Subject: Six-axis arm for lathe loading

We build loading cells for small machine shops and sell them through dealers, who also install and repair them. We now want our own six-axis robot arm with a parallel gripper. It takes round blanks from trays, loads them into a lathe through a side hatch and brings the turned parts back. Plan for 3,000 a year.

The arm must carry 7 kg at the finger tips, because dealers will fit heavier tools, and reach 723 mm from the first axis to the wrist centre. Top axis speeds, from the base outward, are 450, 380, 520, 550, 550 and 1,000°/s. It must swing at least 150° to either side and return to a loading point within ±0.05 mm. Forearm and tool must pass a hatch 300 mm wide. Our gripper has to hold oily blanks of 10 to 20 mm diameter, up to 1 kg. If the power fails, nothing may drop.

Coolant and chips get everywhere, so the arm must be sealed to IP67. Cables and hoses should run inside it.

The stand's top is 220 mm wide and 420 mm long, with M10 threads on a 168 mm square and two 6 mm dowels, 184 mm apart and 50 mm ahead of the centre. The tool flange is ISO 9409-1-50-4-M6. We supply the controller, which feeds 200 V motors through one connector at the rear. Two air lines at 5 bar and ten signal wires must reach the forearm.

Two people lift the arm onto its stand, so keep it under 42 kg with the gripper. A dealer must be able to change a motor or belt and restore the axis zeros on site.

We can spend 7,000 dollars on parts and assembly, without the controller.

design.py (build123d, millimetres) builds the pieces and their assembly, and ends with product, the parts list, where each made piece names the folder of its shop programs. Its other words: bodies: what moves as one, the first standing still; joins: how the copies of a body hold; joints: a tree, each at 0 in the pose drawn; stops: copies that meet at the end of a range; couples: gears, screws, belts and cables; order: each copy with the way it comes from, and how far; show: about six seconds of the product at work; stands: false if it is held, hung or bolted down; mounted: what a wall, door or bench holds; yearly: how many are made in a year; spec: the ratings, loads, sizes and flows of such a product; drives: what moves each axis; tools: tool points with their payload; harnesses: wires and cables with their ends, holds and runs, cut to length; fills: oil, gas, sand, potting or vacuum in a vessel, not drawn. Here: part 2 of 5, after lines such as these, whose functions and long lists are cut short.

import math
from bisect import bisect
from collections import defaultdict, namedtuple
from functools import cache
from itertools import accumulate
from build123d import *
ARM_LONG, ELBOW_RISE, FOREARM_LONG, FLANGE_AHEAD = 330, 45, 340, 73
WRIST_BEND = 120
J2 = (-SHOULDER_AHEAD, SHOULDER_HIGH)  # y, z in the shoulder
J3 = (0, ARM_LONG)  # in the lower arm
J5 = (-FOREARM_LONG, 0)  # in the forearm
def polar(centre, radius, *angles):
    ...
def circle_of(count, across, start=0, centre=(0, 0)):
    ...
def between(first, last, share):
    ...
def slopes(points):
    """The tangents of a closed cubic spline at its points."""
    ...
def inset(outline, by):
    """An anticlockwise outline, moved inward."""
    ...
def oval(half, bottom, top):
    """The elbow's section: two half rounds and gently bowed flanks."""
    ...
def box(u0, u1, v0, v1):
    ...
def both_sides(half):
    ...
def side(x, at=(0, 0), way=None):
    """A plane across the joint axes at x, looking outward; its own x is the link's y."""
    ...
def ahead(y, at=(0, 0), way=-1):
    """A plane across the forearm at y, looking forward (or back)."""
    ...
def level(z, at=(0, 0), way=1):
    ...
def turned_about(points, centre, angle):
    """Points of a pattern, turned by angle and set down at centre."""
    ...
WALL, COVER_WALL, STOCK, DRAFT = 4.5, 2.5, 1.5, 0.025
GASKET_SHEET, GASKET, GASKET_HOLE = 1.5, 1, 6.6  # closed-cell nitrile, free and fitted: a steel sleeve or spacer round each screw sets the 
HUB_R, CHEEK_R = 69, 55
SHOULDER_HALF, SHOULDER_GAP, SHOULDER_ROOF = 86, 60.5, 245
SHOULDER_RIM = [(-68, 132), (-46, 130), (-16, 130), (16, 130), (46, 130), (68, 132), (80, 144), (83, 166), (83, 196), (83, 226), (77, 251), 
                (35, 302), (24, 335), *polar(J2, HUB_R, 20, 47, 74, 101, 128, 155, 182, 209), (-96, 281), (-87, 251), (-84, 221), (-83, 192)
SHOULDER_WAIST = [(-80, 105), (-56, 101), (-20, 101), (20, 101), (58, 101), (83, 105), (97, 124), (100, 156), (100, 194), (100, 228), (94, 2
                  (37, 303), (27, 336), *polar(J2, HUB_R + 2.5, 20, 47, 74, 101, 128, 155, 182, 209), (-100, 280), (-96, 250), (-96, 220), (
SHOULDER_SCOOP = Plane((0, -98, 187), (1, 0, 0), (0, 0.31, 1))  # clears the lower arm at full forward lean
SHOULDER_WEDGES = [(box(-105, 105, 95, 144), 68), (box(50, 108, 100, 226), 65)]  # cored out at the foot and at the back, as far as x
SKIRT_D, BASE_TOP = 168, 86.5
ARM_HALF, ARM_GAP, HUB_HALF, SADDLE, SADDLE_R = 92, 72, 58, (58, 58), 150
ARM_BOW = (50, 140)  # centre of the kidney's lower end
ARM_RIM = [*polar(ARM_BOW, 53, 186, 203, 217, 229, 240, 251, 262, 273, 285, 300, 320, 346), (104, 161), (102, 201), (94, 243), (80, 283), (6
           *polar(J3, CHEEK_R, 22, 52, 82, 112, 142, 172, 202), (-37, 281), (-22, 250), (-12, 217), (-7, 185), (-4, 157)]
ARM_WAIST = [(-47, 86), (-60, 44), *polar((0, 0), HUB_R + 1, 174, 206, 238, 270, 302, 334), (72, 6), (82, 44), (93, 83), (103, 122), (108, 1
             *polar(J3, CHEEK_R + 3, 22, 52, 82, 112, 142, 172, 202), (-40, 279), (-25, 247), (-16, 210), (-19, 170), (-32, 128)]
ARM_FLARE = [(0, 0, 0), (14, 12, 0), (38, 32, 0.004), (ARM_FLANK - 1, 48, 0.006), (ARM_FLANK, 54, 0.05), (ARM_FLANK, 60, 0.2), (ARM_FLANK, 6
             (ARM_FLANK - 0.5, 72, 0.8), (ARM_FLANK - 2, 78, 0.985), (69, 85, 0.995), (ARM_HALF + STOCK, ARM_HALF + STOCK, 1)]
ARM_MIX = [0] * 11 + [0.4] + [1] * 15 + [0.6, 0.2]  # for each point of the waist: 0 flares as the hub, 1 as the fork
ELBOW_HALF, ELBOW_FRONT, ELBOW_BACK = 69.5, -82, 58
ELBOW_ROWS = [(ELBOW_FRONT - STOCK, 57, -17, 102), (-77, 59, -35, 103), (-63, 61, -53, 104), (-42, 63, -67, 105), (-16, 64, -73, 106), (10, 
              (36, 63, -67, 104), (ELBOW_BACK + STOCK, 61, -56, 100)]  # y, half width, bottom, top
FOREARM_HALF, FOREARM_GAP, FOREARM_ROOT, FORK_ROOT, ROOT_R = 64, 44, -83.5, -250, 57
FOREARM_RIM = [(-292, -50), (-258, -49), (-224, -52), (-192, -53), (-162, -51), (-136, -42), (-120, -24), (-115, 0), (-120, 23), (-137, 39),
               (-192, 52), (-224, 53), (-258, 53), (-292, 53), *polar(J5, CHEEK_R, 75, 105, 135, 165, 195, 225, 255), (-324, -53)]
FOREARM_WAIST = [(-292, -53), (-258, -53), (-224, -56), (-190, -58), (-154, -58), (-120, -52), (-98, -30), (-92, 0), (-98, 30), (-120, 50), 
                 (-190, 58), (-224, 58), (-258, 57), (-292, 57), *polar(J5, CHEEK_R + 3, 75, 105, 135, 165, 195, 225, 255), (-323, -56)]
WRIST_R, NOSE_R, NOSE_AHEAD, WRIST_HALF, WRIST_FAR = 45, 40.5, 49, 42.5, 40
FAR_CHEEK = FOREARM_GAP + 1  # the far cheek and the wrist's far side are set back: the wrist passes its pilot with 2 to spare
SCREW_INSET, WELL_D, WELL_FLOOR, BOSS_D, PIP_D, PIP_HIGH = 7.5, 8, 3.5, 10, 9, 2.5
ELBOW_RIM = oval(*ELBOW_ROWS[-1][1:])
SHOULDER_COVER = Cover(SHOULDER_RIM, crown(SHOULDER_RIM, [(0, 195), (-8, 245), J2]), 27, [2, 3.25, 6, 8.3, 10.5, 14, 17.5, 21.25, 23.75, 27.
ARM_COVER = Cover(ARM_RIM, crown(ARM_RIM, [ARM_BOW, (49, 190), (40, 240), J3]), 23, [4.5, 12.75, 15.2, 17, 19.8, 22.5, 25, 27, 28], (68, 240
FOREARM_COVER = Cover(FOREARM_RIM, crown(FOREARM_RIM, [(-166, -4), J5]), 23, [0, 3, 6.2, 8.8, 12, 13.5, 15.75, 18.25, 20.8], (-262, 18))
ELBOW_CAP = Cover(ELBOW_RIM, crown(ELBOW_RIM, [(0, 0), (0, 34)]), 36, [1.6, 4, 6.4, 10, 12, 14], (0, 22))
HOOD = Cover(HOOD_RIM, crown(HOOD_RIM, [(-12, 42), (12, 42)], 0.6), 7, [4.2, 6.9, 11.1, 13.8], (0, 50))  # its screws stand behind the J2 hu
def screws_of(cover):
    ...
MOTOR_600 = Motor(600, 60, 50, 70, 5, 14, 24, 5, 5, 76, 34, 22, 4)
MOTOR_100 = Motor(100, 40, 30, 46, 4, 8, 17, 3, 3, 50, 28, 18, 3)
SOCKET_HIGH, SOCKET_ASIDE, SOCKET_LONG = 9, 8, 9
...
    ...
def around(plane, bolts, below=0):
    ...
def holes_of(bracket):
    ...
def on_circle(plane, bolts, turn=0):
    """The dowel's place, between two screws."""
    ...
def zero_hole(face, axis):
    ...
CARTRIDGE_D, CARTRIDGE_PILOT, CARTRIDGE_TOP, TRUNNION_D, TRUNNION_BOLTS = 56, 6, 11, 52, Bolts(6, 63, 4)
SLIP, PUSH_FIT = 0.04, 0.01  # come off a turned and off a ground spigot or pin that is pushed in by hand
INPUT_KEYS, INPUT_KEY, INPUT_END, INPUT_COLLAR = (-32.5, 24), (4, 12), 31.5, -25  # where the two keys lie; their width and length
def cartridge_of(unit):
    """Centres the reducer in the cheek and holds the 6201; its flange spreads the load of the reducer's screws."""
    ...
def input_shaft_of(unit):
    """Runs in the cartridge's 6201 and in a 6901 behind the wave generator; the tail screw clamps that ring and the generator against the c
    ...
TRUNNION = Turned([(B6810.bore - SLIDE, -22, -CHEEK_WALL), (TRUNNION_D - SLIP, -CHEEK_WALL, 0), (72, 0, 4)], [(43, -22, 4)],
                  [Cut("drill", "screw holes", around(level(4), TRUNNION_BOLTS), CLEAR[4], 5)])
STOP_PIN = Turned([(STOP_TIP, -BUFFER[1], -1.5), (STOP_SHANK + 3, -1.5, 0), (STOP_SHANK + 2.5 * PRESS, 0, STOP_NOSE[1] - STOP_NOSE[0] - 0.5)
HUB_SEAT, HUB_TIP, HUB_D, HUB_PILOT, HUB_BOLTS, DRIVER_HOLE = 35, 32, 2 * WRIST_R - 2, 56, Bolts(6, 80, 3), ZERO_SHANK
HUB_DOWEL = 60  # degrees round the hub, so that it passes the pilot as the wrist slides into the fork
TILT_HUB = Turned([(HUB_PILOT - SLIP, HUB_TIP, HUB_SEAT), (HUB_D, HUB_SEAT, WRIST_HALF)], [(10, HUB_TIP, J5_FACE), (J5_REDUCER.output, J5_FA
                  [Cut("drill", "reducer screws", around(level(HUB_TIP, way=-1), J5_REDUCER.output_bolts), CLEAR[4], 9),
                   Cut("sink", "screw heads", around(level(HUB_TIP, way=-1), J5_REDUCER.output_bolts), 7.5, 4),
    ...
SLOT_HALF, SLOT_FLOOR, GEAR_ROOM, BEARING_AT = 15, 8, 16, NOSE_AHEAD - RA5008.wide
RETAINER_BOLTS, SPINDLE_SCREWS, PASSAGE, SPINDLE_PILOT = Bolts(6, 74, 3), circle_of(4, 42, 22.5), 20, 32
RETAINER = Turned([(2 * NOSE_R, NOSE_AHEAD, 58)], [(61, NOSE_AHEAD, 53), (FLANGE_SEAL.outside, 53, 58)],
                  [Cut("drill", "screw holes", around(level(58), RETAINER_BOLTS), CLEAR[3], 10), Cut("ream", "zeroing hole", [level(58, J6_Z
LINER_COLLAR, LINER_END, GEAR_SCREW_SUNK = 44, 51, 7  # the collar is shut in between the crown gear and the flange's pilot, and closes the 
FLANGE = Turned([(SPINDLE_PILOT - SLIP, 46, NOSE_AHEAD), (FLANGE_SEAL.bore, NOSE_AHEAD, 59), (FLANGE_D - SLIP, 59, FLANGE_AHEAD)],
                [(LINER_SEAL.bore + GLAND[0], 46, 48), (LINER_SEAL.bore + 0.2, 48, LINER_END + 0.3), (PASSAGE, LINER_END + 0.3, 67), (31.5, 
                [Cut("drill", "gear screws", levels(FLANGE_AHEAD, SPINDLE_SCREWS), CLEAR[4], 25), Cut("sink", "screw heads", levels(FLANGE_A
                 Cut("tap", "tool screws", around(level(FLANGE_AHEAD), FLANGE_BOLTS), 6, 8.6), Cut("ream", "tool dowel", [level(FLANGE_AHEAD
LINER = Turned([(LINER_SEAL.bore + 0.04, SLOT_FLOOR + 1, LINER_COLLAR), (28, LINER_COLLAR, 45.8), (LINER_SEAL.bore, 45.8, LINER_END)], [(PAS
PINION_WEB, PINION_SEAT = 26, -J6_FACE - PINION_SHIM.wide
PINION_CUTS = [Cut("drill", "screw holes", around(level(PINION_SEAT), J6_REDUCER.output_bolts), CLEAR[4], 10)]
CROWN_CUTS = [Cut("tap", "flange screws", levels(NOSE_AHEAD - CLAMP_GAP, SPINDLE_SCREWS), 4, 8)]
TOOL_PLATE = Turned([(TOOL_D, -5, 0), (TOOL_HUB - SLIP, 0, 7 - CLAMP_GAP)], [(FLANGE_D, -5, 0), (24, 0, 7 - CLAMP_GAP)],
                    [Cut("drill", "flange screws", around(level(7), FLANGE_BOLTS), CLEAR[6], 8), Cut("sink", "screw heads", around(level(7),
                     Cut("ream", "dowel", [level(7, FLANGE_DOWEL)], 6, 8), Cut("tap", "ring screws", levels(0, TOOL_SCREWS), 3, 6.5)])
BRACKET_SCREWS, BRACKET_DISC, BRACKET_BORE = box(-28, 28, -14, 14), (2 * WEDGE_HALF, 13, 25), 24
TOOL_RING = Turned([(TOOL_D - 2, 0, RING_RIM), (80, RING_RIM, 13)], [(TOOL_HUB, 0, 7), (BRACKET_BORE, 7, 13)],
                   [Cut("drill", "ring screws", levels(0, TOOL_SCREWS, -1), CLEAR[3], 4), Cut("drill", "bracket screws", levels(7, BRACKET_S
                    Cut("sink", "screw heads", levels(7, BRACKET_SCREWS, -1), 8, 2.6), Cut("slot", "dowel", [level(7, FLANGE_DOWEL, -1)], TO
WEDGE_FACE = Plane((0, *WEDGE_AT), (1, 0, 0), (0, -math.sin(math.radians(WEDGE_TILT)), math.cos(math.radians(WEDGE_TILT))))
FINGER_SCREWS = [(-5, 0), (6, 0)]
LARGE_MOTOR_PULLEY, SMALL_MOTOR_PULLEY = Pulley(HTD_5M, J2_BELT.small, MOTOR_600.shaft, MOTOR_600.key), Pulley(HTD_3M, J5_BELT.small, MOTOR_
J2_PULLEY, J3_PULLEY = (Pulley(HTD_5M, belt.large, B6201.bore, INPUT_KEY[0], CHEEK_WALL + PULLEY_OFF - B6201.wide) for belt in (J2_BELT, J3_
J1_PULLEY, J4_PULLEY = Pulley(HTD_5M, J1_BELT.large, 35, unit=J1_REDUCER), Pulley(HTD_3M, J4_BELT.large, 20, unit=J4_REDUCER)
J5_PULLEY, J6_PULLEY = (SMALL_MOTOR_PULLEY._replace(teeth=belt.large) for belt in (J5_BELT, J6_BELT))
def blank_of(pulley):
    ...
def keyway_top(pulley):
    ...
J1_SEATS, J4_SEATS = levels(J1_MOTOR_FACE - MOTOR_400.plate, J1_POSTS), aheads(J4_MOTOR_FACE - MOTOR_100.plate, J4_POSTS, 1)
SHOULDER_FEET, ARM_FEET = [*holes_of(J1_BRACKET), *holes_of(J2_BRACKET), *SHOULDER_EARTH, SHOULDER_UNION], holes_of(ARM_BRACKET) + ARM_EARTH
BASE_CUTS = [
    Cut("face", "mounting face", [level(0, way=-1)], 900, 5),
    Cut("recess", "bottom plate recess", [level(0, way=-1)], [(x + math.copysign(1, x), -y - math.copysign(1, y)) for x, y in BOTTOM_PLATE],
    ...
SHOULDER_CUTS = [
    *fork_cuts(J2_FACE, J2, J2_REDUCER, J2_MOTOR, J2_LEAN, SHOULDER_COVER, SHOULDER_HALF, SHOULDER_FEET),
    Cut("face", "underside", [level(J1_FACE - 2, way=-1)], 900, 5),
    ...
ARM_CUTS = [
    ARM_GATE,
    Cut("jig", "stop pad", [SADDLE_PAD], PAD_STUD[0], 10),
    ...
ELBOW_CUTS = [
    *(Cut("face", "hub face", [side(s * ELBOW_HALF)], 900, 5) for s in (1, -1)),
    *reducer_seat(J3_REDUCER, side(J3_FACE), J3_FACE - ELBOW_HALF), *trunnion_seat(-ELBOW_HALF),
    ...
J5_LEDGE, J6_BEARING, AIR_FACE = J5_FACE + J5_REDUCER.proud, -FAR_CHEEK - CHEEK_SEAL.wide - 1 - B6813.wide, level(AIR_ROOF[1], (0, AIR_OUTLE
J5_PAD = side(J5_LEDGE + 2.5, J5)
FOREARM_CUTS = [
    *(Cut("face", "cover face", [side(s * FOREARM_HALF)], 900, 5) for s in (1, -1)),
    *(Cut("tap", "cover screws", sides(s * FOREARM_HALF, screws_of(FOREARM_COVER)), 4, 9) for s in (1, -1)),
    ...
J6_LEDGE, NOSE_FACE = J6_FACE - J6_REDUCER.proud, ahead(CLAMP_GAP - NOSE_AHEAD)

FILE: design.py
WRIST_CUTS = [
    Cut("pocket", "hub face", [side(WRIST_HALF)], HUB_D + 3, WRIST_HALF - HUB_SEAT),
    Cut("seat", "hub pilot", [side(HUB_SEAT)], HUB_PILOT, HUB_SEAT - HUB_TIP + 0.3),
    Cut("ream", "hub dowel", [on_circle(side(HUB_SEAT), HUB_BOLTS, HUB_DOWEL)], SMALL_DOWEL.d, 7),
    Cut("ream", "tie pin", [side(HUB_TIP - 0.3)], TIE_PIN.d, HUB_TIP - SLOT_HALF + 1),
    Cut("face", "J6 side", [side(-WRIST_FAR)], 900, 5),
    Cut("pocket", "O-ring recess", [side(-WRIST_FAR)], CASE_NOSE[0] + 2 * O_RING_CORD, WRIST_FAR + J6_LEDGE, 48),
    Cut("seat", "J6 reducer pilot", [side(J6_LEDGE)], J6_REDUCER.spigot, 18.5),
    Cut("ream", "tooling hole", [side(-WRIST_FAR, (37.5, 0))], ZERO_TIP, 6),
    Cut("face", "nose", [NOSE_FACE], 900, 5),
    Cut("pocket", "crown gear room", [NOSE_FACE], 61, NOSE_AHEAD - CLAMP_GAP - GEAR_ROOM, 24),
    Cut("pocket", "O-ring rebate", [NOSE_FACE], *NOSE_REBATE, 61),
    Cut("seat", "crossed roller seat", [NOSE_FACE.offset(-NOSE_REBATE[1])], RA5008.outside, RA5008.wide - CLAMP_GAP - NOSE_REBATE[1], 61),
    Cut("seat", "liner seal seat", [ahead(-GEAR_ROOM)], LINER_SEAL.outside, LINER_SEAL.wide, 24),
    Cut("tap", "hub screws", around(side(HUB_SEAT), HUB_BOLTS), 3, 6.5),
    Cut("tap", "J6 reducer screws", around(side(J6_LEDGE), J6_REDUCER.case_bolts), 3, 6),
    Cut("tap", "retainer screws", around(NOSE_FACE, RETAINER_BOLTS), 3, 8)]


# ---------------------------------------------------------------- sculpting
def hoop(points):
    """A smooth closed line through points in space, in two halves."""
    ways, half = slopes([tuple(p) for p in points]), len(points) // 2
    points = [Vector(p) for p in (*points, points[0])]
    first = Edge.make_spline(points[:half + 1], [ways[0], ways[half]], parameters=list(range(half + 1)), scale=False)
    second = Edge.make_spline(points[half:], [ways[half] / 2, ways[0] / 2], parameters=list(range(2 * half, 2 * len(points), 2)), scale=False)
    return Wire([first, second])


def lofted(rows, plane=Plane.XY, ruled=False):
    """A solid through (height, outline) rows over a plane."""
    return Solid.make_loft([hoop([plane.from_local_coords((u, v, high)) for u, v in outline]) for high, outline in rows], ruled)


def crowned(waist, rim, half):
    """A link that falls away from its waist to the rim on both sides."""
    return lofted([(s * (half + STOCK), between(waist, rim, s * s)) for s in (-1, -0.5, 0, 0.5, 1)], Plane.YZ)


def dome(rim, top, high, low=0, full=2.7):
    """A cover's bulge over z = 0, from its rim to a small flat crown."""
    rows = []
    for k in range(10):
        turn = math.radians(9.6 * k)
        reach = (math.cos(turn) ** full + math.sin(turn) ** full) ** (-1 / full)
        rows.append((reach * math.sin(turn), 1 - reach * math.cos(turn) + 0.06 * reach * math.sin(turn)))
    return lofted([(low + (high - low) * up / rows[-1][0], between(rim, top, share / rows[-1][1])) for up, share in rows])


def rod(plane, *steps):
    """A round body about a plane's z, through (diameter, height) steps."""
    corners = [(0, 0, steps[0][1]), *((d / 2, 0, z) for d, z in steps), (0, 0, steps[-1][1])]
    return plane * Solid.revolve(Face(Wire.make_polygon(corners)), 360, Axis.Z)


def slab(corners, low, high, plane=Plane.YZ, round_by=0):
    """A polygon on a plane, drawn out from low to high."""
    face = Face(Wire.make_polygon([(u, v, low) for u, v in corners]))
    face = face.fillet_2d(round_by, face.vertices()) if round_by else face
    return plane * Solid.extrude(face, (0, 0, high - low))


# ---------------------------------------------------------------- skins
@cache
def shoulder_skin():
    return crowned(SHOULDER_WAIST, SHOULDER_RIM, SHOULDER_HALF)


@cache
def arm_skin():
    """Broad faces front and back, a rounded edge, flat hub flanks, and a flare out to the kidney."""
    way = Edge.make_bspline(ARM_FLARE, [0, 0, 0, *range(len(ARM_FLARE) - 2), *[len(ARM_FLARE) - 3] * 3], 3).geom_adaptor()
    fine = []
    for k in range(401):
        at_hub, at_fork, share = Vector(way.Value(way.LastParameter() * k / 400))
        as_hub = [Vector(at_hub, *p) for p in between(inset(ARM_WAIST, DRAFT * (at_hub - 30)), inset(ARM_RIM, 2 * DRAFT * (at_hub - ARM_HALF - STOCK)), share)]
        as_fork = [Vector(at_fork, *p) for p in between(inset(ARM_WAIST, DRAFT * (at_fork - 30)), ARM_RIM, (at_fork / (ARM_HALF + STOCK)) ** 2)]
        fine.append([p + (q - p) * mix for p, q, mix in zip(as_hub, as_fork, ARM_MIX)])
    run = [0, *accumulate(sum((p - q).length for p, q in zip(a, b)) for a, b in zip(fine, fine[1:]))]
    rows = [fine[min(bisect(run, run[-1] * (k + 0.2) / 18.2), 400)] for k in (*range(18), 17.5, 17.8, 18)]
    return Solid.make_loft([*(hoop([(-p.X, p.Y, p.Z) for p in row]) for row in rows[::-1]), *map(hoop, rows)])


@cache
def elbow_skin():
    return lofted([(-y, oval(*section)) for y, *section in ELBOW_ROWS], Plane.XZ)


@cache
def forearm_skin():
    return crowned(FOREARM_WAIST, FOREARM_RIM, FOREARM_HALF)


# ---------------------------------------------------------------- features
def cutter(cut, mouth):
    """What one machined feature takes away."""
    d, depth = cut.size, cut.depth
    if cut.kind in ("face", "gate"):
        return rod(mouth, (d, 0), (d, depth))
    if cut.kind == "recess":
        return slab(d, -depth, 1, mouth, 7)
    if cut.kind == "land":
        return slab(d, 0, depth, mouth)
    if cut.kind == "slot":
        with BuildSketch(mouth) as slot:
            SlotCenterToCenter(DOWEL_PLAY, d)
        return Solid.extrude(slot.sketch.face(), -depth * mouth.z_dir)
    if cut.kind in ("seat", "line"):
        return rod(mouth, (d, -depth), (d, -LEAD_IN), (d + 2 * LEAD_IN, 0))
    if cut.kind in ("tap", "jig"):
        core, drilled = d - PITCH[d], depth + 3 * PITCH[d]
        return rod(mouth, (0.01, -drilled - 0.18 * core), (core, -drilled), (core, -depth), (d, -depth), (d, 0))
    if cut.kind == "mouth":
        return rod(mouth, (d - 1, -depth - 0.5), (d + 2 * depth, 0))
    if cut.kind == "pin":
        return rod(mouth, (0.01, -depth - 0.29 * d), (d, -depth), (d, 0))
    if cut.kind == "ream":
        return rod(mouth, (0.01, -depth - 1 - 0.18 * d), (d - 0.2, -depth - 1), (d - 0.2, -depth), (d, -depth), (d, 0))
    return rod(mouth, (d, -depth), (d, 0))


def machine(cuts):
    """Faces first, then pockets, seats and holes."""
    for cut in cuts:
        if cut.kind == "face":
            add(cutter(cut, cut.mouths[0]), mode=Mode.SUBTRACT)
    for kinds in (("pocket", "land", "gate", "recess", "back"), ("seat", "line", "sink"), ("drill", "ream", "slot", "pin", "tap", "jig"), ("mouth",)):
        if tools := [cutter(cut, mouth) for cut in cuts if cut.kind in kinds for mouth in cut.mouths]:
            add(tools, mode=Mode.SUBTRACT)


def contour(steps, inside=False, edge=LEAD_IN):
    """(diameter, z) corners of turned steps, each outer edge chamfered."""
    way, corners = -1 if inside else 1, []
    for k, (d, low, high) in enumerate(steps):
        before, after = (max(min(edge, way * (d - steps[j][0]) / 4), 0) if 0 <= j < len(steps) else edge for j in (k - 1, k + 1))
        before, after = (round(min(c, (high - low) / 4), 2) for c in (before, after))
        corners += [(d - 2 * way * before, low)] * bool(before) + [(d, low + before), (d, high - after)] + [(d - 2 * way * after, high)] * bool(after)
    return corners


def half_section(outside, inside=()):
    """A turned piece's section on one side of z, from (diameter, z) corners."""
    inside = inside or [(0, outside[0][1]), (0, outside[-1][1])]
    with BuildSketch(Plane.XZ) as section:
        Polygon(*[(d / 2, z) for d, z in (*outside, *inside[::-1])], align=None)
    return section.sketch


def section_of(shape):
    return half_section(contour(shape.outside), contour(shape.inside, inside=True))


def cones(mouths, d, low, high=0):
    """Bosses that widen toward their foot, d across at their top."""
    return [rod(mouth, (d + 0.06 * (high - low), low), (d, high)) for mouth in mouths]


def lug(corners, low, high):
    """A block on a casting, drafted along x from the parting."""
    with BuildPart() as block:
        for reach in filter(None, (low, high)):
            extrude(Plane.YZ * rounded_outline(corners, 3), reach, taper=1.5)
    return block.part


def motor_window(motor, at, angle):
    half, notch = motor.square / 2 + 1, 2 * SOCKET_ASIDE + 1
    return turned_about([(-half, -half - 1), (half, -half - 1), (half, half + 1), (notch, half + 1), (notch, half + SOCKET_HIGH + 1),
                         (-notch, half + SOCKET_HIGH + 1), (-notch, half + 1), (-half, half + 1)], at, angle)


def chamber(cover, floor, half, way, pads):
    """The pocket under a side cover, with its screw bosses and pads left standing."""
    with BuildPart() as pocket:
        add(lofted([(way * floor, inset(cover.rim, 6.5)), (way * (half + 4), inset(cover.rim, 5.3))], Plane.YZ))
        add(cones(sides(way * (half + 5), screws_of(cover)), BOSS_D - 0.5, floor - half - 6) + pads, mode=Mode.SUBTRACT)
    return pocket.part


def fork_chambers(face, axis, unit, motor, lean, cover, half, feet, stops=()):
    top, floor = face + CHEEK_WALL + STOCK, face + CHEEK_WALL - 2
    drive = cones([side(top, axis)], unit.output_bolts.circle + 14, -5) + cones(sides(top, [*turned_about(ARM_PLATE.slots, motor, lean + 180), *stops]), 12, -5)
    cable = cones([side(-top, axis)], 76, -5) + cones([zero_hole(face, axis).offset(STOCK)], 12, -5) + cones(sides(-top - PAD, feet), 10, -5 - PAD)
    return [chamber(cover, floor, half, way, pads) for way, pads in ((1, drive), (-1, cable))]


def fork_prints(face, axis, motor, lean):
    """The core's prints, which leave the holes in both cheeks."""
    return [rod(side(face - 5, axis), (CARTRIDGE_D - 4, 0), (CARTRIDGE_D - 4, 35)), rod(side(5 - face, axis), (TRUNNION_D - 4, 0), (TRUNNION_D - 4, 35)),
            slab(motor_window(MOTOR_600, motor, lean + 180), face - 5, face + 30, round_by=3)]


def reducer_print(unit, face):
    ledge = NECK + unit.flange_thick
    return rod(face, (unit.body - 4, -ledge - 20), (unit.body - 4, STOCK - ledge), (unit.seal - 5, STOCK - ledge), (unit.seal - 5, 22))


def ledge_bays(unit, face):
    """The ledge that a reducer's case lies on is cored out from behind, but for a rib at each screw."""
    count, radius = unit.case_bolts.count, unit.case_bolts.circle / 2
    back, half = face.offset(-NECK - unit.flange_thick - LEDGE_THICK), math.pi * radius / count - LEDGE_RIB / 2
    ways = (back.x_dir * u + back.y_dir * v for u, v in circle_of(count, 2))
    return [slab(both_sides([(half + 0.3, -12), (half - 0.3, 0)]), radius - 10, radius + 12, Plane(back.origin, back.z_dir.cross(way), way), 2.5) for way in ways]


# ---------------------------------------------------------------- castings: what the die forms, the sand core, and the piece
@cache
def base_outside():
    with BuildPart() as base:
        with BuildSketch(Plane.XY.offset(-STOCK)):
            RectangleRounded(FOOT, FOOT, 16)
        extrude(amount=FOOT_THICK + STOCK, taper=2)
        with BuildSketch(Plane.XY.offset(-STOCK)):
            with Locations((0, BOX_BACK + 4.5)):
                RectangleRounded(2 * BOX_HALF + 4, BOX_BACK, 6, align=(Align.CENTER, Align.MAX))
        extrude(amount=BOX_TOP + STOCK, taper=2)
        add(rod(Plane.XY, (SKIRT_D + 11, 5), (SKIRT_D + 10, FOOT_THICK + 0.5), (SKIRT_D + 5, FOOT_THICK + 3), (SKIRT_D, BASE_TOP + STOCK)))
        add(cones([level(BASE_TOP + STOCK, BUFFER_AT)], 38, -8) + cones([level(BASE_TOP + STOCK, (J1_ZERO[0] + 2, J1_ZERO[1] + 1))], 14, -80))
        extrude(Pos(Z=BOX_TOP - 1) * rounded_outline(box(-69, 69, 126, BOX_BACK + 1.4), 6), BASE_TOP + STOCK - BOX_TOP + 1, taper=2)  # the lid's seat
    return base.part


@cache
def base_core():
    with BuildPart() as core:
        add(rod(Plane.XY, (SKIRT_D - 10, 5), (SKIRT_D - 4, 8), (SKIRT_D - 7, 50), (SKIRT_D - 13, 53)) - slab(box(-68, 68, -55, 90), 0, FOOT_THICK, Plane.XY, 10))
        add(slab(box(-BOX_HALF + 5, BOX_HALF - 5, 30, BOX_BACK - 10), FOOT_THICK, 53, Plane.XY, 6))
        add(slab(box(-BOX_HALF + 5, BOX_HALF - 5, 40, BOX_BACK - 10), 53, BOX_TOP - 5, Plane.XY, 6) - rod(Plane.XY, (SKIRT_D - 10, 0), (SKIRT_D - 10, 90)))
        add(slab(box(-52, 52, -39, 205), -20, FOOT_THICK + 1, Plane.XY, 8))  # service opening
        add(slab(box(-57, 57, 13, 71), -BOX_BACK - 25, 15 - BOX_BACK, Plane.XZ, 5))  # socket window
        add(reducer_print(J1_REDUCER, level(J1_FACE)))
        add(slab(LID_WINDOW, BOX_TOP - 6, BASE_TOP + 22, Plane.XY, 8))
        add(cones([level(64, BUFFER_AT, -1)], 34, -15) + cones(levels(BOX_TOP - 7, LID_SCREWS[::2], -1), 9, -3)
            + cones(levels(BASE_BRACKET_Z, holes_of(BASE_BRACKET), -1), 9, -27) + cones(levels(BASE_BRACKET_Z, BASE_EARTH, -1), 11, -27, STOCK), mode=Mode.SUBTRACT)
    return core.part


@cache
def shoulder_outside():
    with BuildPart() as shoulder:
        add(shoulder_skin())
        add(rod(Plane.XY, (SKIRT_D, J1_FACE - 2 - STOCK), (SKIRT_D, 134)))
        add(lug(box(-STOP_RADIUS - NOSE_HALF, -76, STOP_NOSE[0] - 1, STOP_NOSE[1]), -NOSE_HALF, NOSE_HALF))  # nose for the stop pin
        add(Pos(-63, J1_ZERO[1]) * lug(box(-8, 30, J1_FACE - 4, J1_FACE + 8), 63 - SHOULDER_HALF - STOCK, 0) & rod(level(J1_FACE), (2 * EAR_R, -10), (2 * EAR_R, 10)))  # ear for the zeroing pin
        add(fork_chambers(J2_FACE, J2, J2_REDUCER, J2_MOTOR, J2_LEAN, SHOULDER_COVER, SHOULDER_HALF, SHOULDER_FEET), mode=Mode.SUBTRACT)
    return shoulder.part


@cache
def shoulder_core():
    with BuildPart() as room:  # between the cheeks, and out into the wedge between the skin and each chamber's wall
        add([slab(corners, -reach, reach) for corners, reach in SHOULDER_WEDGES])
        add(lofted([(s * SHOULDER_HALF, inset(SHOULDER_RIM, 1.5)) for s in (-1, 1)], Plane.YZ), mode=Mode.SUBTRACT)
        add(slab([(-110, 90), (110, 90), (110, SHOULDER_ROOF - 8), (-77, SHOULDER_ROOF - 8), (-110, 133)], -J2_FACE, J2_FACE))
    with BuildPart() as core:
        add(crowned(inset(SHOULDER_WAIST, WALL), inset(SHOULDER_RIM, WALL), SHOULDER_HALF))
        add(room.part, mode=Mode.INTERSECT)
        add(rod(Plane.XY, (SKIRT_D - 16, J1_FLOOR + 2.5), (SKIRT_D - 10, J1_FLOOR + 5.5), (SKIRT_D - 10, 129)))
        add(slab(box(-130, 120, SHOULDER_ROOF + 1, 430), -SHOULDER_GAP, SHOULDER_GAP))  # the fork
        add(slab(box(-SHOULDER_GAP, SHOULDER_GAP, -50, 0), 0, 80, SHOULDER_SCOOP, 14))
        add(slab(both_sides(HATCH), SHOULDER_ROOF - 12, SHOULDER_ROOF + 5, Plane.XY, 5))
        add(cones([side(J2_FACE - 1, J2, -1)], J2_REDUCER.output_bolts.circle + 13, -4)
            + cones(J1_SEATS, 12, -30, STOCK), mode=Mode.SUBTRACT)
        add([*fork_prints(J2_FACE, J2, J2_MOTOR, J2_LEAN), rod(Plane.XY, (66, 62), (66, J1_FLOOR + 5))])
        add(slab(box(-69, 23, 152, 234), -J2_FACE - 30, 5 - J2_FACE, round_by=12))  # harness window
    return core.part


@cache
def arm_outside():
    with BuildPart() as arm:
        add(arm_skin())
        add(cones([side(s * (HUB_HALF + STOCK)) for s in (1, -1)], 2 * HUB_R - 3, -14))
        add(fork_chambers(J3_FACE, J3, J3_REDUCER, J3_MOTOR, J3_LEAN, ARM_COVER, ARM_HALF, ARM_FEET, BLOCK_SCREWS), mode=Mode.SUBTRACT)
    return arm.part


@cache
def arm_core():
    neck = [*ARM_WAIST[:12], (100, 158), (78, 182), (40, 186), (4, 182), (-15, 160), (-30, 126)]
    web = [*polar(ARM_BOW, 46, 180, 210, 240, 270, 300, 330, 360), (97, 196), (50, 202), (0, 189)]
    flare = box(-10, 85, 80, 145)
    brow, brow_plan = [(-16, 142), (14, 142), (14, 191), (-16, 184)], [(62, 12), (62, 1), (50, -8), (22, -11)]
    with BuildPart() as core:
        add(lofted([(x, inset(neck, by)) for x, by in ((-52, 9), (-48, 5), (0, 3.8), (48, 5), (52.5, 9))], Plane.YZ, ruled=True))
        add([rod(side(21.5), (2 * HUB_R - 12, 0), (2 * HUB_R - 3, 11), (2 * HUB_R - 2, 40)).cut(*ledge_bays(J2_REDUCER, side(J2_FACE))),
             rod(side(-HUB_HALF + 16), (76, 0), (80, 20)), rod(side(9 - HUB_HALF, FORK_ZERO), (18, 0), (20, 12))], mode=Mode.SUBTRACT)
        add(slab(web, -J3_FACE, J3_FACE, round_by=5))
        add(slab(brow, -J3_FACE, J3_FACE, round_by=4) & slab(both_sides(brow_plan), 0, ARM_LONG, Plane.XY, 6))  # keeps the wall even under the saddle's front edge
        add([rod(side(s, ARM_BOW), (114, 48), (82, 68)) & slab(flare, -J3_FACE, J3_FACE) for s in (1, -1)])  # and where the flanks flare out to the covers
        add([reducer_print(J2_REDUCER, side(J2_FACE)), rod(side(-30), (HUB_DATUM - 2 * STOCK, 0), (HUB_DATUM - 2 * STOCK, 52))])
        add(slab(box(10, 88, 106, 191), -J3_FACE - 30, 5 - J3_FACE, round_by=24))  # harness window
        with BuildSketch(Plane((0, *SADDLE), (1, 0, 0), (0, -1, 1))):
            with Locations((0, SADDLE_R)):
                RectangleRounded(2 * ARM_GAP, 205, 14, align=(Align.CENTER, Align.MIN))
        revolve(axis=Axis((0, *SADDLE), (1, 0, 0)), revolution_arc=86)  # the fork
        add(cones([side(J3_FACE - 1, J3, -1)], J3_REDUCER.output_bolts.circle + 13, -4), mode=Mode.SUBTRACT)
        add(fork_prints(J3_FACE, J3, J3_MOTOR, J3_LEAN))
    return core.part


@cache
def elbow_outside():
    half = ELBOW_HALF + STOCK
    with BuildPart() as elbow:
        add(elbow_skin())
        add([rod(side(s), (2 * CHEEK_R + 26, 5), (2 * CHEEK_R + 3, half - 1)) for s in (1, -1)])
        add(Rot(X=EAR_TURN) * lug(J3_EAR, 0, half).split(EAR_SLOPE))
    return elbow.part

@cache
def elbow_core():
    rows = [(J4_WALL + 1, 59, -39, 103), (-60, 61, -53, 104), *ELBOW_ROWS[3:-1], (ELBOW_BACK - 8, 62, -60, 102)]
    with BuildPart() as core:
        add(lofted([(-y, inset(oval(*section), WALL)) for y, *section in rows], Plane.XZ))
        add(rod(side(-1), (116, 20), (104, ELBOW_HALF - 7)))
        add(lofted([(-y, inset(ELBOW_RIM, 12)) for y in (ELBOW_BACK - 12, ELBOW_BACK + 25)], Plane.XZ))
        add([rod(side(34), (105, 0), (110, 10), (116, 40)).cut(*ledge_bays(J3_REDUCER, side(J3_FACE))),
             rod(side(-ELBOW_HALF + 16), (76, 0), (80, 20)), rod(side(10 - ELBOW_HALF, FORK_ZERO), (18, 0), (20, 12)), *cones(J4_SEATS, 9, -22, STOCK),
             *(slab(boss, -ELBOW_BACK - STOCK, 9 - ELBOW_BACK, Plane.XZ, 4) for boss in (box(-57, -38.5, -5, 56.5), box(38.5, 57, -5, 56.5)))], mode=Mode.SUBTRACT)
        add([reducer_print(J3_REDUCER, side(J3_FACE)), rod(side(-40), (HUB_DATUM - 2 * STOCK, 0), (HUB_DATUM - 2 * STOCK, 52)), rod(ahead(J4_WALL + 5, J4), (40, 0), (40, 38))])
    return core.part


@cache
def forearm_outside():
    behind = slab([(-90, 0), (-90, FORK_ROOT - 3), (0, FORK_ROOT - 7), (90, FORK_ROOT - 3), (90, 0)], -80, 80, Plane.XY)
    near = cones([J5_PAD], 108, -6) + cones(sides(AIR_BOSS + STOCK, AIR_STUDS), 12, -8)
    far = cones([side(J6_BEARING - 0.5, J5)], 102, -14) + cones(sides(J6_BEARING, polar(J5, 52, 62, -62)), 13, -14)
    with BuildPart() as forearm:
        add(forearm_skin())
        add(rod(ahead(FOREARM_ROOT), (2 * ROOT_R, -STOCK), (2 * ROOT_R - 2, 30), (2 * ROOT_R - 14, 80)))
        add([chamber(FOREARM_COVER, cheek + WALL, FOREARM_HALF, way, [*pads, behind]) for way, cheek, pads in ((1, FOREARM_GAP, near), (-1, FAR_CHEEK, far))], mode=Mode.SUBTRACT)
    return forearm.part


@cache
def forearm_core():
    inner, out = FOREARM_HALF - 5, FOREARM_HALF + 20
    room = [(FORK_ROOT + 5, -45), (-195, -49), (-152, -46), (-132, -35), (-120, -14), (-120, 14), (-132, 32), (-160, 43), (-195, 48), (FORK_ROOT + 5, 48)]
    with BuildPart() as core:
        add(slab(room, -inner, inner, round_by=5))
        add([rod(ahead(-117.5), (96, 0), (101, 3), (100, 50), (80, 75)), reducer_print(J4_REDUCER, ahead(J4_FACE, way=1))])
        add(cones(levels(AIR_ROOF[0], AIR_OUTLETS, -1), 12, -4), mode=Mode.SUBTRACT)
        add([slab(motor_window(MOTOR_100, J5_MOTOR, J5_LEAN + 180), inner - 5, out, round_by=1.8), slab(box(-243, -205, -44, 34), inner - 5, out, round_by=5),
             slab(motor_window(MOTOR_100, J6_MOTOR, J6_LEAN + 180), -out, 5 - inner, round_by=1.8), slab(box(-185.5, -150, -44, 15.5), -out, 5 - inner, round_by=5)])
        add(slab(box(-FAR_CHEEK, FOREARM_GAP, -425, FORK_ROOT), -75, 75, Plane.XY, 14))  # the fork
        add([rod(Plane((0, *J5), z_dir=(0, *way)), (TOOL_D + 3, FLANGE_AHEAD - 6.5), (TOOL_D + 3, FLANGE_AHEAD + 12))
             for way in polar((0, 0), 1, 180 - WRIST_BEND, WRIST_BEND - 180)])  # room for the tool ring at full bend
        add([rod(side(40, J5), (FORK_DATUM - 2 * STOCK, 0), (FORK_DATUM - 2 * STOCK, 40)), rod(side(-40, J5), (76, 0), (76, 40))])
    return core.part


@cache
def wrist_outside():
    with BuildPart() as wrist:
        add(rod(side(0, way=1), (2 * WRIST_R - 5, -WRIST_FAR - STOCK), (2 * WRIST_R - 2, 2 - WRIST_FAR), (2 * WRIST_R + 1, 0), (2 * WRIST_R - 2, HUB_SEAT + STOCK)))
        add(rod(ahead(0), (2 * NOSE_R - 14, 0), (2 * NOSE_R, 24), (2 * NOSE_R, NOSE_AHEAD + STOCK)))
    return wrist.part


@cache
def wrist_core():
    with BuildPart() as core:
        add(slab(box(-SLOT_HALF, SLOT_HALF, -SLOT_FLOOR, 60), -60, 60, Plane.XY, 4))  # the hoses' slot
        add([rod(ahead(0), (26, 0), (26, GEAR_ROOM + STOCK), (57, GEAR_ROOM + STOCK), (57, 70)), rod(side(-21), (48, 0), (48, 42))])
    return core.part


def casting(outside, core, cuts):
    with BuildPart() as piece:
        add(outside)
        add(core, mode=Mode.SUBTRACT)
        machine(cuts)
    return piece.part


def make_base():
    return casting(base_outside(), base_core(), BASE_CUTS)


def make_shoulder():
    return casting(shoulder_outside(), shoulder_core(), SHOULDER_CUTS)


def make_lower_arm():
    return casting(arm_outside(), arm_core(), ARM_CUTS)


def make_elbow():
    return casting(elbow_outside(), elbow_core(), ELBOW_CUTS)


def make_forearm():
    return casting(forearm_outside(), forearm_core(), FOREARM_CUTS)


def make_wrist_body():
    return casting(wrist_outside(), wrist_core(), WRIST_CUTS)


# ---------------------------------------------------------------- covers and gaskets: z = 0 is the sealing face
def with_pips(bulge, cover, d):
    with BuildPart() as body:
        add(bulge)
        for pip in cones(levels(cover.high + PIP_HIGH + 1, cover.pips), d, -12):
            add(pip & Pos(Z=PIP_HIGH) * bulge)
    return body.part


def cover_skin(cover):
    return with_pips(dome(cover.rim, cover.crown, cover.high), cover, PIP_D)


def cover_sprue(cover):
    """Widens from the nozzle to the crown; what stands inside the cover stays."""
    return rod(level(0, cover.stub), (2.2, -36), (4.6, cover.high))


def cover_room(cover, ports=()):
    """The hollow, with a boss round each screw well and a flat seat under each port."""
    with BuildPart() as room:
        add(with_pips(dome(inset(cover.rim, COVER_WALL), cover.crown, cover.high - COVER_WALL, -1), cover, PIP_D - 4))
        add([cover_sprue(cover), *(rod(mouth, (WELL_D + 3.6, -2), (WELL_D + 3.7 + 0.04 * cover.high, cover.high)) for mouth in levels(0, screws_of(cover))),
             *cones(levels(cover.high - COVER_WALL - PORT_SEAT, ports, -1), 15, -3)], mode=Mode.SUBTRACT)
    return room.part


def cover_wells(cover):
    return [rod(mouth, (COVER_SLEEVE.outside - 0.1, -GASKET), (COVER_SLEEVE.outside - 0.06, WELL_FLOOR), (WELL_D, WELL_FLOOR), (WELL_D + 0.035 * cover.high, cover.high + 1)) for mouth in levels(0, screws_of(cover))]


def cover_ports(cover, ports):
    return [rod(mouth, (9.3, -COVER_WALL - 1.5), (9.6, 1)) for mouth in levels(cover.high, ports)]


def cover_marks(cover):
    ring = rod(level(0, SEAM_AT), (SEAM_D, 0), (SEAM_D + 1, 30)) - rod(level(0, SEAM_AT), (SEAM_D - 1, 0), (SEAM_D - 2, 30))
    return list((Compound([ring, *(rod(mouth, (3, 0), (4, 30)) for mouth in levels(0, DIMPLES))]) - Pos(Z=-0.7) * cover_skin(cover)).solids())


def moulded(cover, ports=(), other_hand=False):
    with BuildPart() as shell:
        add(cover_skin(cover))
        add(cover_room(cover, ports), mode=Mode.SUBTRACT)
        add(cover_wells(cover) + (cover_ports(cover, ports) + cover_marks(cover) if ports else []), mode=Mode.SUBTRACT)
        if other_hand:
            mirror(about=Plane.XZ, mode=Mode.REPLACE)
    return shell.part


def make_shoulder_belt_cover():
    return moulded(SHOULDER_COVER)


def make_shoulder_cable_cover():
    return moulded(SHOULDER_COVER, other_hand=True)


def make_arm_belt_cover():
    return moulded(ARM_COVER)


def make_arm_cable_cover():
    return moulded(ARM_COVER, other_hand=True)


def make_j5_belt_cover():
    return moulded(FOREARM_COVER, AIR_STUDS)


def make_j6_belt_cover():
    return moulded(FOREARM_COVER, other_hand=True)


def make_elbow_cap():
    return moulded(ELBOW_CAP)


def make_motor_hood():
    return moulded(HOOD)


def gasket(cover):
    with BuildPart() as sheet:
        with BuildSketch():
            add(Face(hoop(inset(cover.rim, 0.4))))
            add(Face(hoop(inset(cover.rim, 5.4))), mode=Mode.SUBTRACT)
            with Locations(*screws_of(cover)):
                Circle(6.5)
                Circle(GASKET_HOLE / 2, mode=Mode.SUBTRACT)
        extrude(amount=GASKET_SHEET)
    return sheet.part


def make_shoulder_gasket():
    return gasket(SHOULDER_COVER)


def make_arm_gasket():
    return gasket(ARM_COVER)


def make_forearm_gasket():
    return gasket(FOREARM_COVER)


def make_cap_gasket():
    return gasket(ELBOW_CAP)


def make_hood_gasket():
    return gasket(HOOD)


# ---------------------------------------------------------------- sheet pieces
def rounded_outline(corners, radius):
    with BuildSketch() as outline:
        Polygon(*corners, align=None)
        fillet(outline.vertices(), radius)
    return outline.sketch


def frame_gasket(corners, window, screws):
    with BuildPart() as sheet:
        extrude(rounded_outline(corners, 6), GASKET_SHEET)
        extrude(rounded_outline(window, 8), GASKET_SHEET, mode=Mode.SUBTRACT)
        with Locations(*screws):
            Hole(GASKET_HOLE / 2)
    return sheet.part


def make_lid_gasket():
    return frame_gasket(LID, LID_WINDOW, LID_SCREWS)


def make_bottom_gasket():
    return frame_gasket(BOTTOM_PLATE, box(-50, 50, -37, 203), BOTTOM_SCREWS)


def make_socket_gasket():
    return frame_gasket(SOCKET_PLATE, box(-56, 56, 13, 71), SOCKET_PLATE_SCREWS)


def make_roof_gasket():
    return frame_gasket(both_sides(ROOF), inset(both_sides(HATCH), 2), ROOF_SCREWS + screws_of(HOOD))


def make_roof_plate():
    with BuildPart() as plate:
        extrude(rounded_outline(both_sides(ROOF), 6), ROOF_THICK)
        extrude(rounded_outline(both_sides(ROOF_WINDOW), 5), ROOF_THICK, mode=Mode.SUBTRACT)
        with Locations(*ROOF_SCREWS, *screws_of(HOOD)):
            Hole(CLEAR[4] / 2)
    return plate.part


def make_plug_bridge():
    with BuildPart() as plate:
        extrude(rounded_outline(both_sides(BRIDGE), 3), BRIDGE_THICK)
        with Locations(*BRIDGE_SCREWS):
            Hole(CLEAR[4] / 2)
        with Locations(ELBOW_UNION):
            Hole(2)
    return plate.part


def make_torque_stay():
    """x = 0 is the tie pin."""
    with BuildPart() as stay:
        with BuildSketch():
            add(rounded_outline(box(-6, FLANGE_AHEAD - 0.5, -STAY_WIDE / 2, STAY_WIDE / 2), 1))
            with Locations((-4, 0)):
                SlotCenterToCenter(12, TIE_PIN.d + 0.2, mode=Mode.SUBTRACT)
        extrude(amount=BRACKET_THICK)
        with Locations(*[(FLANGE_AHEAD + z, 0) for z in STAY_HOLES]):
            Hole(CLEAR[3] / 2)
    return stay.part


def make_bottom_plate():
    with BuildPart() as plate:
        extrude(rounded_outline(BOTTOM_PLATE, 6), BRACKET_THICK)
        with Locations(*BOTTOM_SCREWS):
            Hole(CLEAR[4] / 2)
    return plate.part


def make_board_lid():
    with BuildPart() as plate:
        extrude(rounded_outline(LID, 6), BRACKET_THICK)
        with Locations(*LID_SCREWS):
            Hole(CLEAR[4] / 2)
        with Locations(*STANDOFFS):
            Hole(STANDOFF_HOLE / 2)
    return plate.part


SOCKET_PLATE_TAPS = [*((4, p) for p in (*turned_about(SOCKET_SCREWS, SOCKET_AT, 0), EARTH_STUD)), *((8, p) for p in AIR_INLETS)]


def make_socket_plate():
    with BuildPart() as plate:
        extrude(rounded_outline(SOCKET_PLATE, 6), SOCKET_PLATE_THICK)
        with BuildSketch():
            with Locations(SOCKET_AT):
                RectangleRounded(*SOCKET_HOLE, 3)
        extrude(amount=SOCKET_PLATE_THICK, mode=Mode.SUBTRACT)
        with Locations(*SOCKET_PLATE_SCREWS):
            Hole(CLEAR[4] / 2)
        for thread, at in SOCKET_PLATE_TAPS:
            with Locations(at):
                Hole(thread / 2)
    return plate.part


def motor_plate(plate):
    motor = plate.motor
    with BuildPart() as piece:
        extrude(rounded_outline(plate.corners, 5), motor.plate)
        Hole(motor.pilot / 2 + 0.2)
        with PolarLocations(motor.circle / 2, 4, 45):
            Hole(CLEAR[motor.screw] / 2)
        with BuildSketch():
            with Locations(*plate.slots):
                SlotCenterToCenter(SLOT_PLAY, CLEAR[motor.screw], rotation=plate.slot_angle)
        extrude(amount=motor.plate, mode=Mode.SUBTRACT)
    return piece.part


def make_j1_motor_plate():
    return motor_plate(J1_PLATE)


def make_arm_motor_plate():
    return motor_plate(ARM_PLATE)


def make_j4_motor_plate():
    return motor_plate(J4_PLATE)


def make_wrist_motor_plate():
    return motor_plate(WRIST_PLATE)


def cable_bracket(tongue):
    """The foot lies on z = 0 toward +y; the tongue rises from y = 0, pierced and notched for a tie either way."""
    t = BRACKET_THICK
    with BuildPart() as bracket:
        with BuildSketch(Plane.YZ) as angle:
            Polygon((0, 0), (6, 0), (6, t), (t, t), (t, tongue), (0, tongue), align=None)
            fillet(angle.vertices().sort_by_distance((0, 0))[0], 2 * t)
            fillet(angle.vertices().sort_by_distance((t, t))[0], t)
        extrude(amount=BRACKET_WIDE / 2, both=True)
        extrude(rounded_outline(BRACKET_FOOT, 3), t)
        with Locations(*BRACKET_HOLES):
            Hole(CLEAR[4] / 2)
        with Locations((0, 0, tongue - 2 * TIE_BACK), *[(x, 0, tongue - TIE_BACK) for x in (-BRACKET_WIDE / 2, BRACKET_WIDE / 2)]):
            Cylinder(2, 4 * t, rotation=(90, 0, 0), mode=Mode.SUBTRACT)
    return bracket.part


def make_cable_bracket():
    return cable_bracket(SHORT_TONGUE)


def make_long_cable_bracket():
    return cable_bracket(LONG_TONGUE)


def make_encoder_board():
    with BuildPart() as board:
        with BuildSketch():
            Rectangle(*BOARD_SIZE)
            with Locations(*BOARD_HOLES):
                Circle(1.6, mode=Mode.SUBTRACT)
        extrude(amount=BOARD_THICK)
    return board.part


# ---------------------------------------------------------------- turned pieces
def turned(shape):
    with BuildPart() as piece:
        revolve(section_of(shape), Axis.Z)
        machine(shape.cuts)
    return piece.part


def make_bearing_cartridge():
    return turned(cartridge_of(J2_REDUCER))


def make_small_bearing_cartridge():
    return turned(cartridge_of(J3_REDUCER))


def make_trunnion():
    return turned(TRUNNION)


def flared(bore, radius, end, way):
    """(diameter, z) corners from a bore out to the end face that looks that way, on a quarter round."""
    return [(round(2 * r, 2), round(z, 2)) for r, z in polar((bore / 2 + radius, end - way * radius), radius, *(180 - way * 15 * k for k in range(7)))]


def tube_section(tube):
    outside = contour([(tube.flange, -TUBE_FLANGE, 0), (tube.pilot - SLIP, 0, 3), (tube.across, 3, tube.long)], edge=0.3)
    return outside, [*flared(tube.bore, 4, -TUBE_FLANGE, -1)[::-1], (tube.bore, tube.long - 0.2), (tube.bore + 0.4, tube.long)]


def tube_cuts(tube):
    return [Cut("drill", "screw holes", around(level(-TUBE_FLANGE, way=-1), tube.bolts), CLEAR[3], TUBE_FLANGE + 1)]


def mouth_section(tube):
    """z = 0 is the tube's tip, which lies hidden behind the mouth's throat."""
    seat, throat = tube.across - 2 * PRESS, tube.bore - 0.2
    return contour([(tube.mouth, -MOUTH_GRIP, tube.flare + 0.5)]), [(seat + 0.6, -MOUTH_GRIP), (seat, 0.5 - MOUTH_GRIP), (seat, 0), (throat, 0), *flared(throat, tube.flare, tube.flare + 0.5, 1)]


def guide_tube(tube):
    with BuildPart() as guide:
        revolve(half_section(*tube_section(tube)), Axis.Z)
        machine(tube_cuts(tube))
    return guide.part


def make_j1_guide_tube():
    return guide_tube(J1_TUBE)


def make_j4_guide_tube():
    return guide_tube(J4_TUBE)


def make_j1_bell_mouth():
    return make_ring(*mouth_section(J1_TUBE))


def make_j4_bell_mouth():
    return make_ring(*mouth_section(J4_TUBE))


def make_stop_pin():
    return turned(STOP_PIN)


def make_wrist_liner():
    return turned(LINER)


def make_tilt_hub():
    return turned(TILT_HUB)


def make_bearing_retainer():
    return turned(RETAINER)


def make_tool_flange():
    return turned(FLANGE)


def make_tool_plate():
    return turned(TOOL_PLATE)


def make_tool_ring():
    return turned(TOOL_RING)


KEY_FLOOR = B6201.bore / 2 - 2.5  # DIN 6885


def keyed_shaft(shape):
    with BuildPart() as shaft:
        revolve(section_of(shape), Axis.Z)
        machine(shape.cuts)
        with BuildSketch(Plane.YZ.offset(KEY_FLOOR)):
            with Locations(*[(0, z) for z in INPUT_KEYS]):
                SlotOverall(INPUT_KEY[1], INPUT_KEY[0], rotation=90)
        extrude(amount=4, mode=Mode.SUBTRACT)
    return shaft.part


def make_input_shaft():
    return keyed_shaft(input_shaft_of(J2_REDUCER))


def make_short_input_shaft():
    return keyed_shaft(input_shaft_of(J3_REDUCER))


def groove_centre(pulley):
    return tip_radius(pulley.profile, pulley.teeth) - pulley.profile.deep + pulley.profile.groove / 2


def toothed(pulley):
    blank = blank_of(pulley)
    with BuildPart() as wheel:
        revolve(section_of(blank), Axis.Z)
        with BuildSketch(Plane.XY.offset(rim_thick(pulley.profile))):
            with PolarLocations(groove_centre(pulley) + 2, pulley.teeth):
                SlotCenterToCenter(4, pulley.profile.groove)
        extrude(amount=pulley.profile.face, mode=Mode.SUBTRACT)
        if pulley.key:
            Box(keyway_top(pulley), pulley.key, 60, align=(Align.MIN, Align.CENTER, Align.CENTER), mode=Mode.SUBTRACT)
        machine(blank.cuts)
    return wheel.part


def make_large_motor_pulley():
    return toothed(LARGE_MOTOR_PULLEY)


def make_small_motor_pulley():
    return toothed(SMALL_MOTOR_PULLEY)


def make_j1_pulley():
    return toothed(J1_PULLEY)


def make_j2_pulley():
    return toothed(J2_PULLEY)


def make_j3_pulley():
    return toothed(J3_PULLEY)


def make_j4_pulley():
    return toothed(J4_PULLEY)


def make_j5_pulley():
    return toothed(J5_PULLEY)


def make_j6_pulley():
    return toothed(J6_PULLEY)


# Bevel gears, the apex at the origin. Their teeth are straight and milled line by line, for want of a bevel generator
# Once hardened, the teeth are ground the same way, and both gears' seats are ground true to them.
CONE = BEVEL_MODULE * math.hypot(PINION_TEETH, CROWN_TEETH) / 2
TOE = 1 - BEVEL_FACE / CONE


def cone_angle(teeth):
    return math.asin(BEVEL_MODULE * teeth / 2 / CONE)


def on_cone(teeth, over, share=1):
    """(diameter, z) of a point so many modules over the pitch cone, at the heel or a share of the way to it."""
    angle, rise = cone_angle(teeth), over * BEVEL_MODULE
    return round(2 * share * (CONE * math.sin(angle) + rise * math.cos(angle)), 2), round(share * (CONE * math.cos(angle) - rise * math.sin(angle)), 2)


def tooth_rim(teeth):
    return [on_cone(teeth, -1.5, TOE), on_cone(teeth, 1, TOE), on_cone(teeth, 1)]


def flank(teeth, over, hand, share):
    """A point of a gap's flank: an involute of 20 degrees, laid out on the back cone and drawn toward the apex."""
    angle, pressure = cone_angle(teeth), math.radians(20)
    pitch_r, (d, z) = CONE * math.tan(angle), on_cone(teeth, over)
    roll = math.acos(min(1, pitch_r * math.cos(pressure) / (pitch_r + over * BEVEL_MODULE)))
    half = ((math.pi * BEVEL_MODULE / 2 + BACKLASH / 2) / 2 / pitch_r + math.tan(roll) - roll - math.tan(pressure) + pressure) / math.cos(angle)
    point = Vector(d / 2 * math.cos(half), hand * d / 2 * math.sin(half), z)
    return point * (share * CONE / point.dot(Vector(math.sin(angle), 0, math.cos(angle))))


def run_out(teeth):
    """Behind the heel each gap leaves the rim on a flat at this height."""
    return round(on_cone(teeth, -1.25)[1] + 1.5, 1)


def tooth_gaps(teeth):
    def section(share):
        left, right = ([flank(teeth, over, hand, share) for over in (-1.25, -0.9, -0.5, 0, 0.55, 1.15)] for hand in (1, -1))
        return Wire([Edge.make_line(right[0], left[0]), Edge.make_spline(left), Edge.make_line(left[-1], right[-1]), Edge.make_spline(right[::-1])])

    gap = Solid.make_loft([section(TOE - 0.1), section(1.25)], ruled=True).split(Plane.XY.offset(run_out(teeth)), Keep.BOTTOM)
    return [gap.rotate(Axis.Z, 360 * k / teeth) for k in range(teeth)]


PINION_D, CROWN_D = on_cone(PINION_TEETH, 1)[0], on_cone(CROWN_TEETH, 1)[0]
# The pinion's spigot comes out again for a change of shim; six screws carry the torque.
PINION_BACK = [(PINION_D, 30, PINION_SEAT), (FLAT_PILOT - PUSH_FIT, PINION_SEAT, FLAT_PILOT_DEEP - 0.5 - J6_FACE)]
CROWN_BACK = [(CROWN_D, 28, 32), (55, 32, BEARING_AT), (RA5008.bore, BEARING_AT, NOSE_AHEAD - CLAMP_GAP)]
CROWN_BORE = [(LINER_SEAL.bore, tooth_rim(CROWN_TEETH)[0][1], LINER_COLLAR), (SPINDLE_PILOT, LINER_COLLAR, NOSE_AHEAD - CLAMP_GAP)]
PINION_DISH = [(31, PINION_WEB), (32, tooth_rim(PINION_TEETH)[0][1])]


def make_bevel_pinion():
    with BuildPart() as pinion:
        revolve(half_section([*PINION_DISH, *tooth_rim(PINION_TEETH), *contour(PINION_BACK)[2:]]), Axis.Z)
        add(tooth_gaps(PINION_TEETH), mode=Mode.SUBTRACT)
        machine(PINION_CUTS)
    return pinion.part


def make_crown_gear():
    with BuildPart() as gear:
        revolve(half_section([*tooth_rim(CROWN_TEETH), *contour(CROWN_BACK)[2:]], [CROWN_BORE[0][:2], *contour(CROWN_BORE, inside=True)[2:]]), Axis.Z)
        add(tooth_gaps(CROWN_TEETH), mode=Mode.SUBTRACT)
        machine(CROWN_CUTS)
    return gear.part


# ---------------------------------------------------------------- tool
GABLE_DEEP, BRACKET_PAD = 34, (48, 8, 30)  # the pad on the flank: reach, half width, angle
GABLE = [tuple(WEDGE_FACE.from_local_coords((0, v, w)))[1:] for v, w in ((GRIPPER[1] / 2, -GABLE_DEEP), (GRIPPER[1] / 2, 0), (-GRIPPER[1] / 2, 0))]
WEDGE = [(GABLE[2][0], BRACKET_DISC[1]), (GABLE[0][0], BRACKET_DISC[1]), *GABLE]
TOOL_BRACKET_CUTS = [Cut("tap", "gripper screws", [Plane(WEDGE_FACE.from_local_coords(p), (1, 0, 0), WEDGE_FACE.z_dir) for p in GRIPPER_SCREWS], 4, 9),
                     Cut("tap", "ring screws", levels(BRACKET_DISC[1], BRACKET_SCREWS, -1), 4, 7.7)]


def bracket_plan():
    with BuildSketch() as plan:
        Circle(WEDGE_HALF)
        split(bisect_by=Plane.XZ, keep=Keep.BOTTOM)
        Polygon(*box(-WEDGE_HALF, WEDGE_HALF, GABLE[2][0], 0), align=None)
        fillet(plan.vertices().group_by(Axis.Y)[0], 3)
        reach, half, turn = BRACKET_PAD
        Polygon(*turned_about(box(0, reach, -half, half), (0, 0), turn), align=None)
        roots = turned_about([(math.sqrt(WEDGE_HALF ** 2 - half ** 2), v) for v in (-half, half)], (0, 0), turn)
        fillet([plan.vertices().sort_by_distance(root)[0] for root in roots], 4.5)
    return plan.sketch


def make_tool_bracket():
    with BuildPart() as bracket:
        with BuildSketch(Plane.YZ):
            Polygon(*WEDGE, align=None)
            Polygon(*box(0, TOOL_D / 2, *BRACKET_DISC[1:]), align=None)
        extrude(amount=TOOL_D / 2, both=True)
        extrude(bracket_plan(), 60, mode=Mode.INTERSECT)
        Hole(BRACKET_BORE / 2)
        machine(TOOL_BRACKET_CUTS)
    return bracket.part

FINGER, FINGER_FOOT, FINGER_HIGH = [(-19, -8), (12, -8), (12, 8), (-19, 8), (-19, 6), (-16.5, 0), (-19, -6)], 5, 18  # a vee for round blanks
FINGER_BACK, FINGER_PAD = -10, (4, 16, GASKET_SHEET)  # a nitrile pad on each flank of the vee


def make_finger():
    with BuildPart() as finger:
        with BuildSketch() as outline:
            Polygon(*FINGER, align=None)
            fillet(outline.vertices().sort_by_distance(FINGER[5])[0], 5)
        extrude(amount=FINGER_HIGH)
        with Locations((FINGER_BACK, 0, FINGER_FOOT)):
            Box(30, 30, 20, align=(Align.MIN, Align.CENTER, Align.MIN), mode=Mode.SUBTRACT)
        with Locations(*FINGER_SCREWS):
            Hole(CLEAR[4] / 2)
    return finger.part


def make_finger_pad():
    with BuildPart() as pad:
        with BuildSketch():
            RectangleRounded(*FINGER_PAD[:2], 0.5)
        extrude(amount=FINGER_PAD[2])
    return pad.part


def vee_flanks():
    root = Vector(FINGER[5])
    ways = [(Vector(lip), (root - Vector(lip)).normalized()) for lip in (FINGER[4], FINGER[6])]
    return [Plane(lip + way * (FINGER_PAD[0] / 2 + 0.2) + (0, 0, FINGER_HIGH / 2), way, (-abs(way.Y), -math.copysign(way.X, lip.Y), 0)) for lip, way in ways]
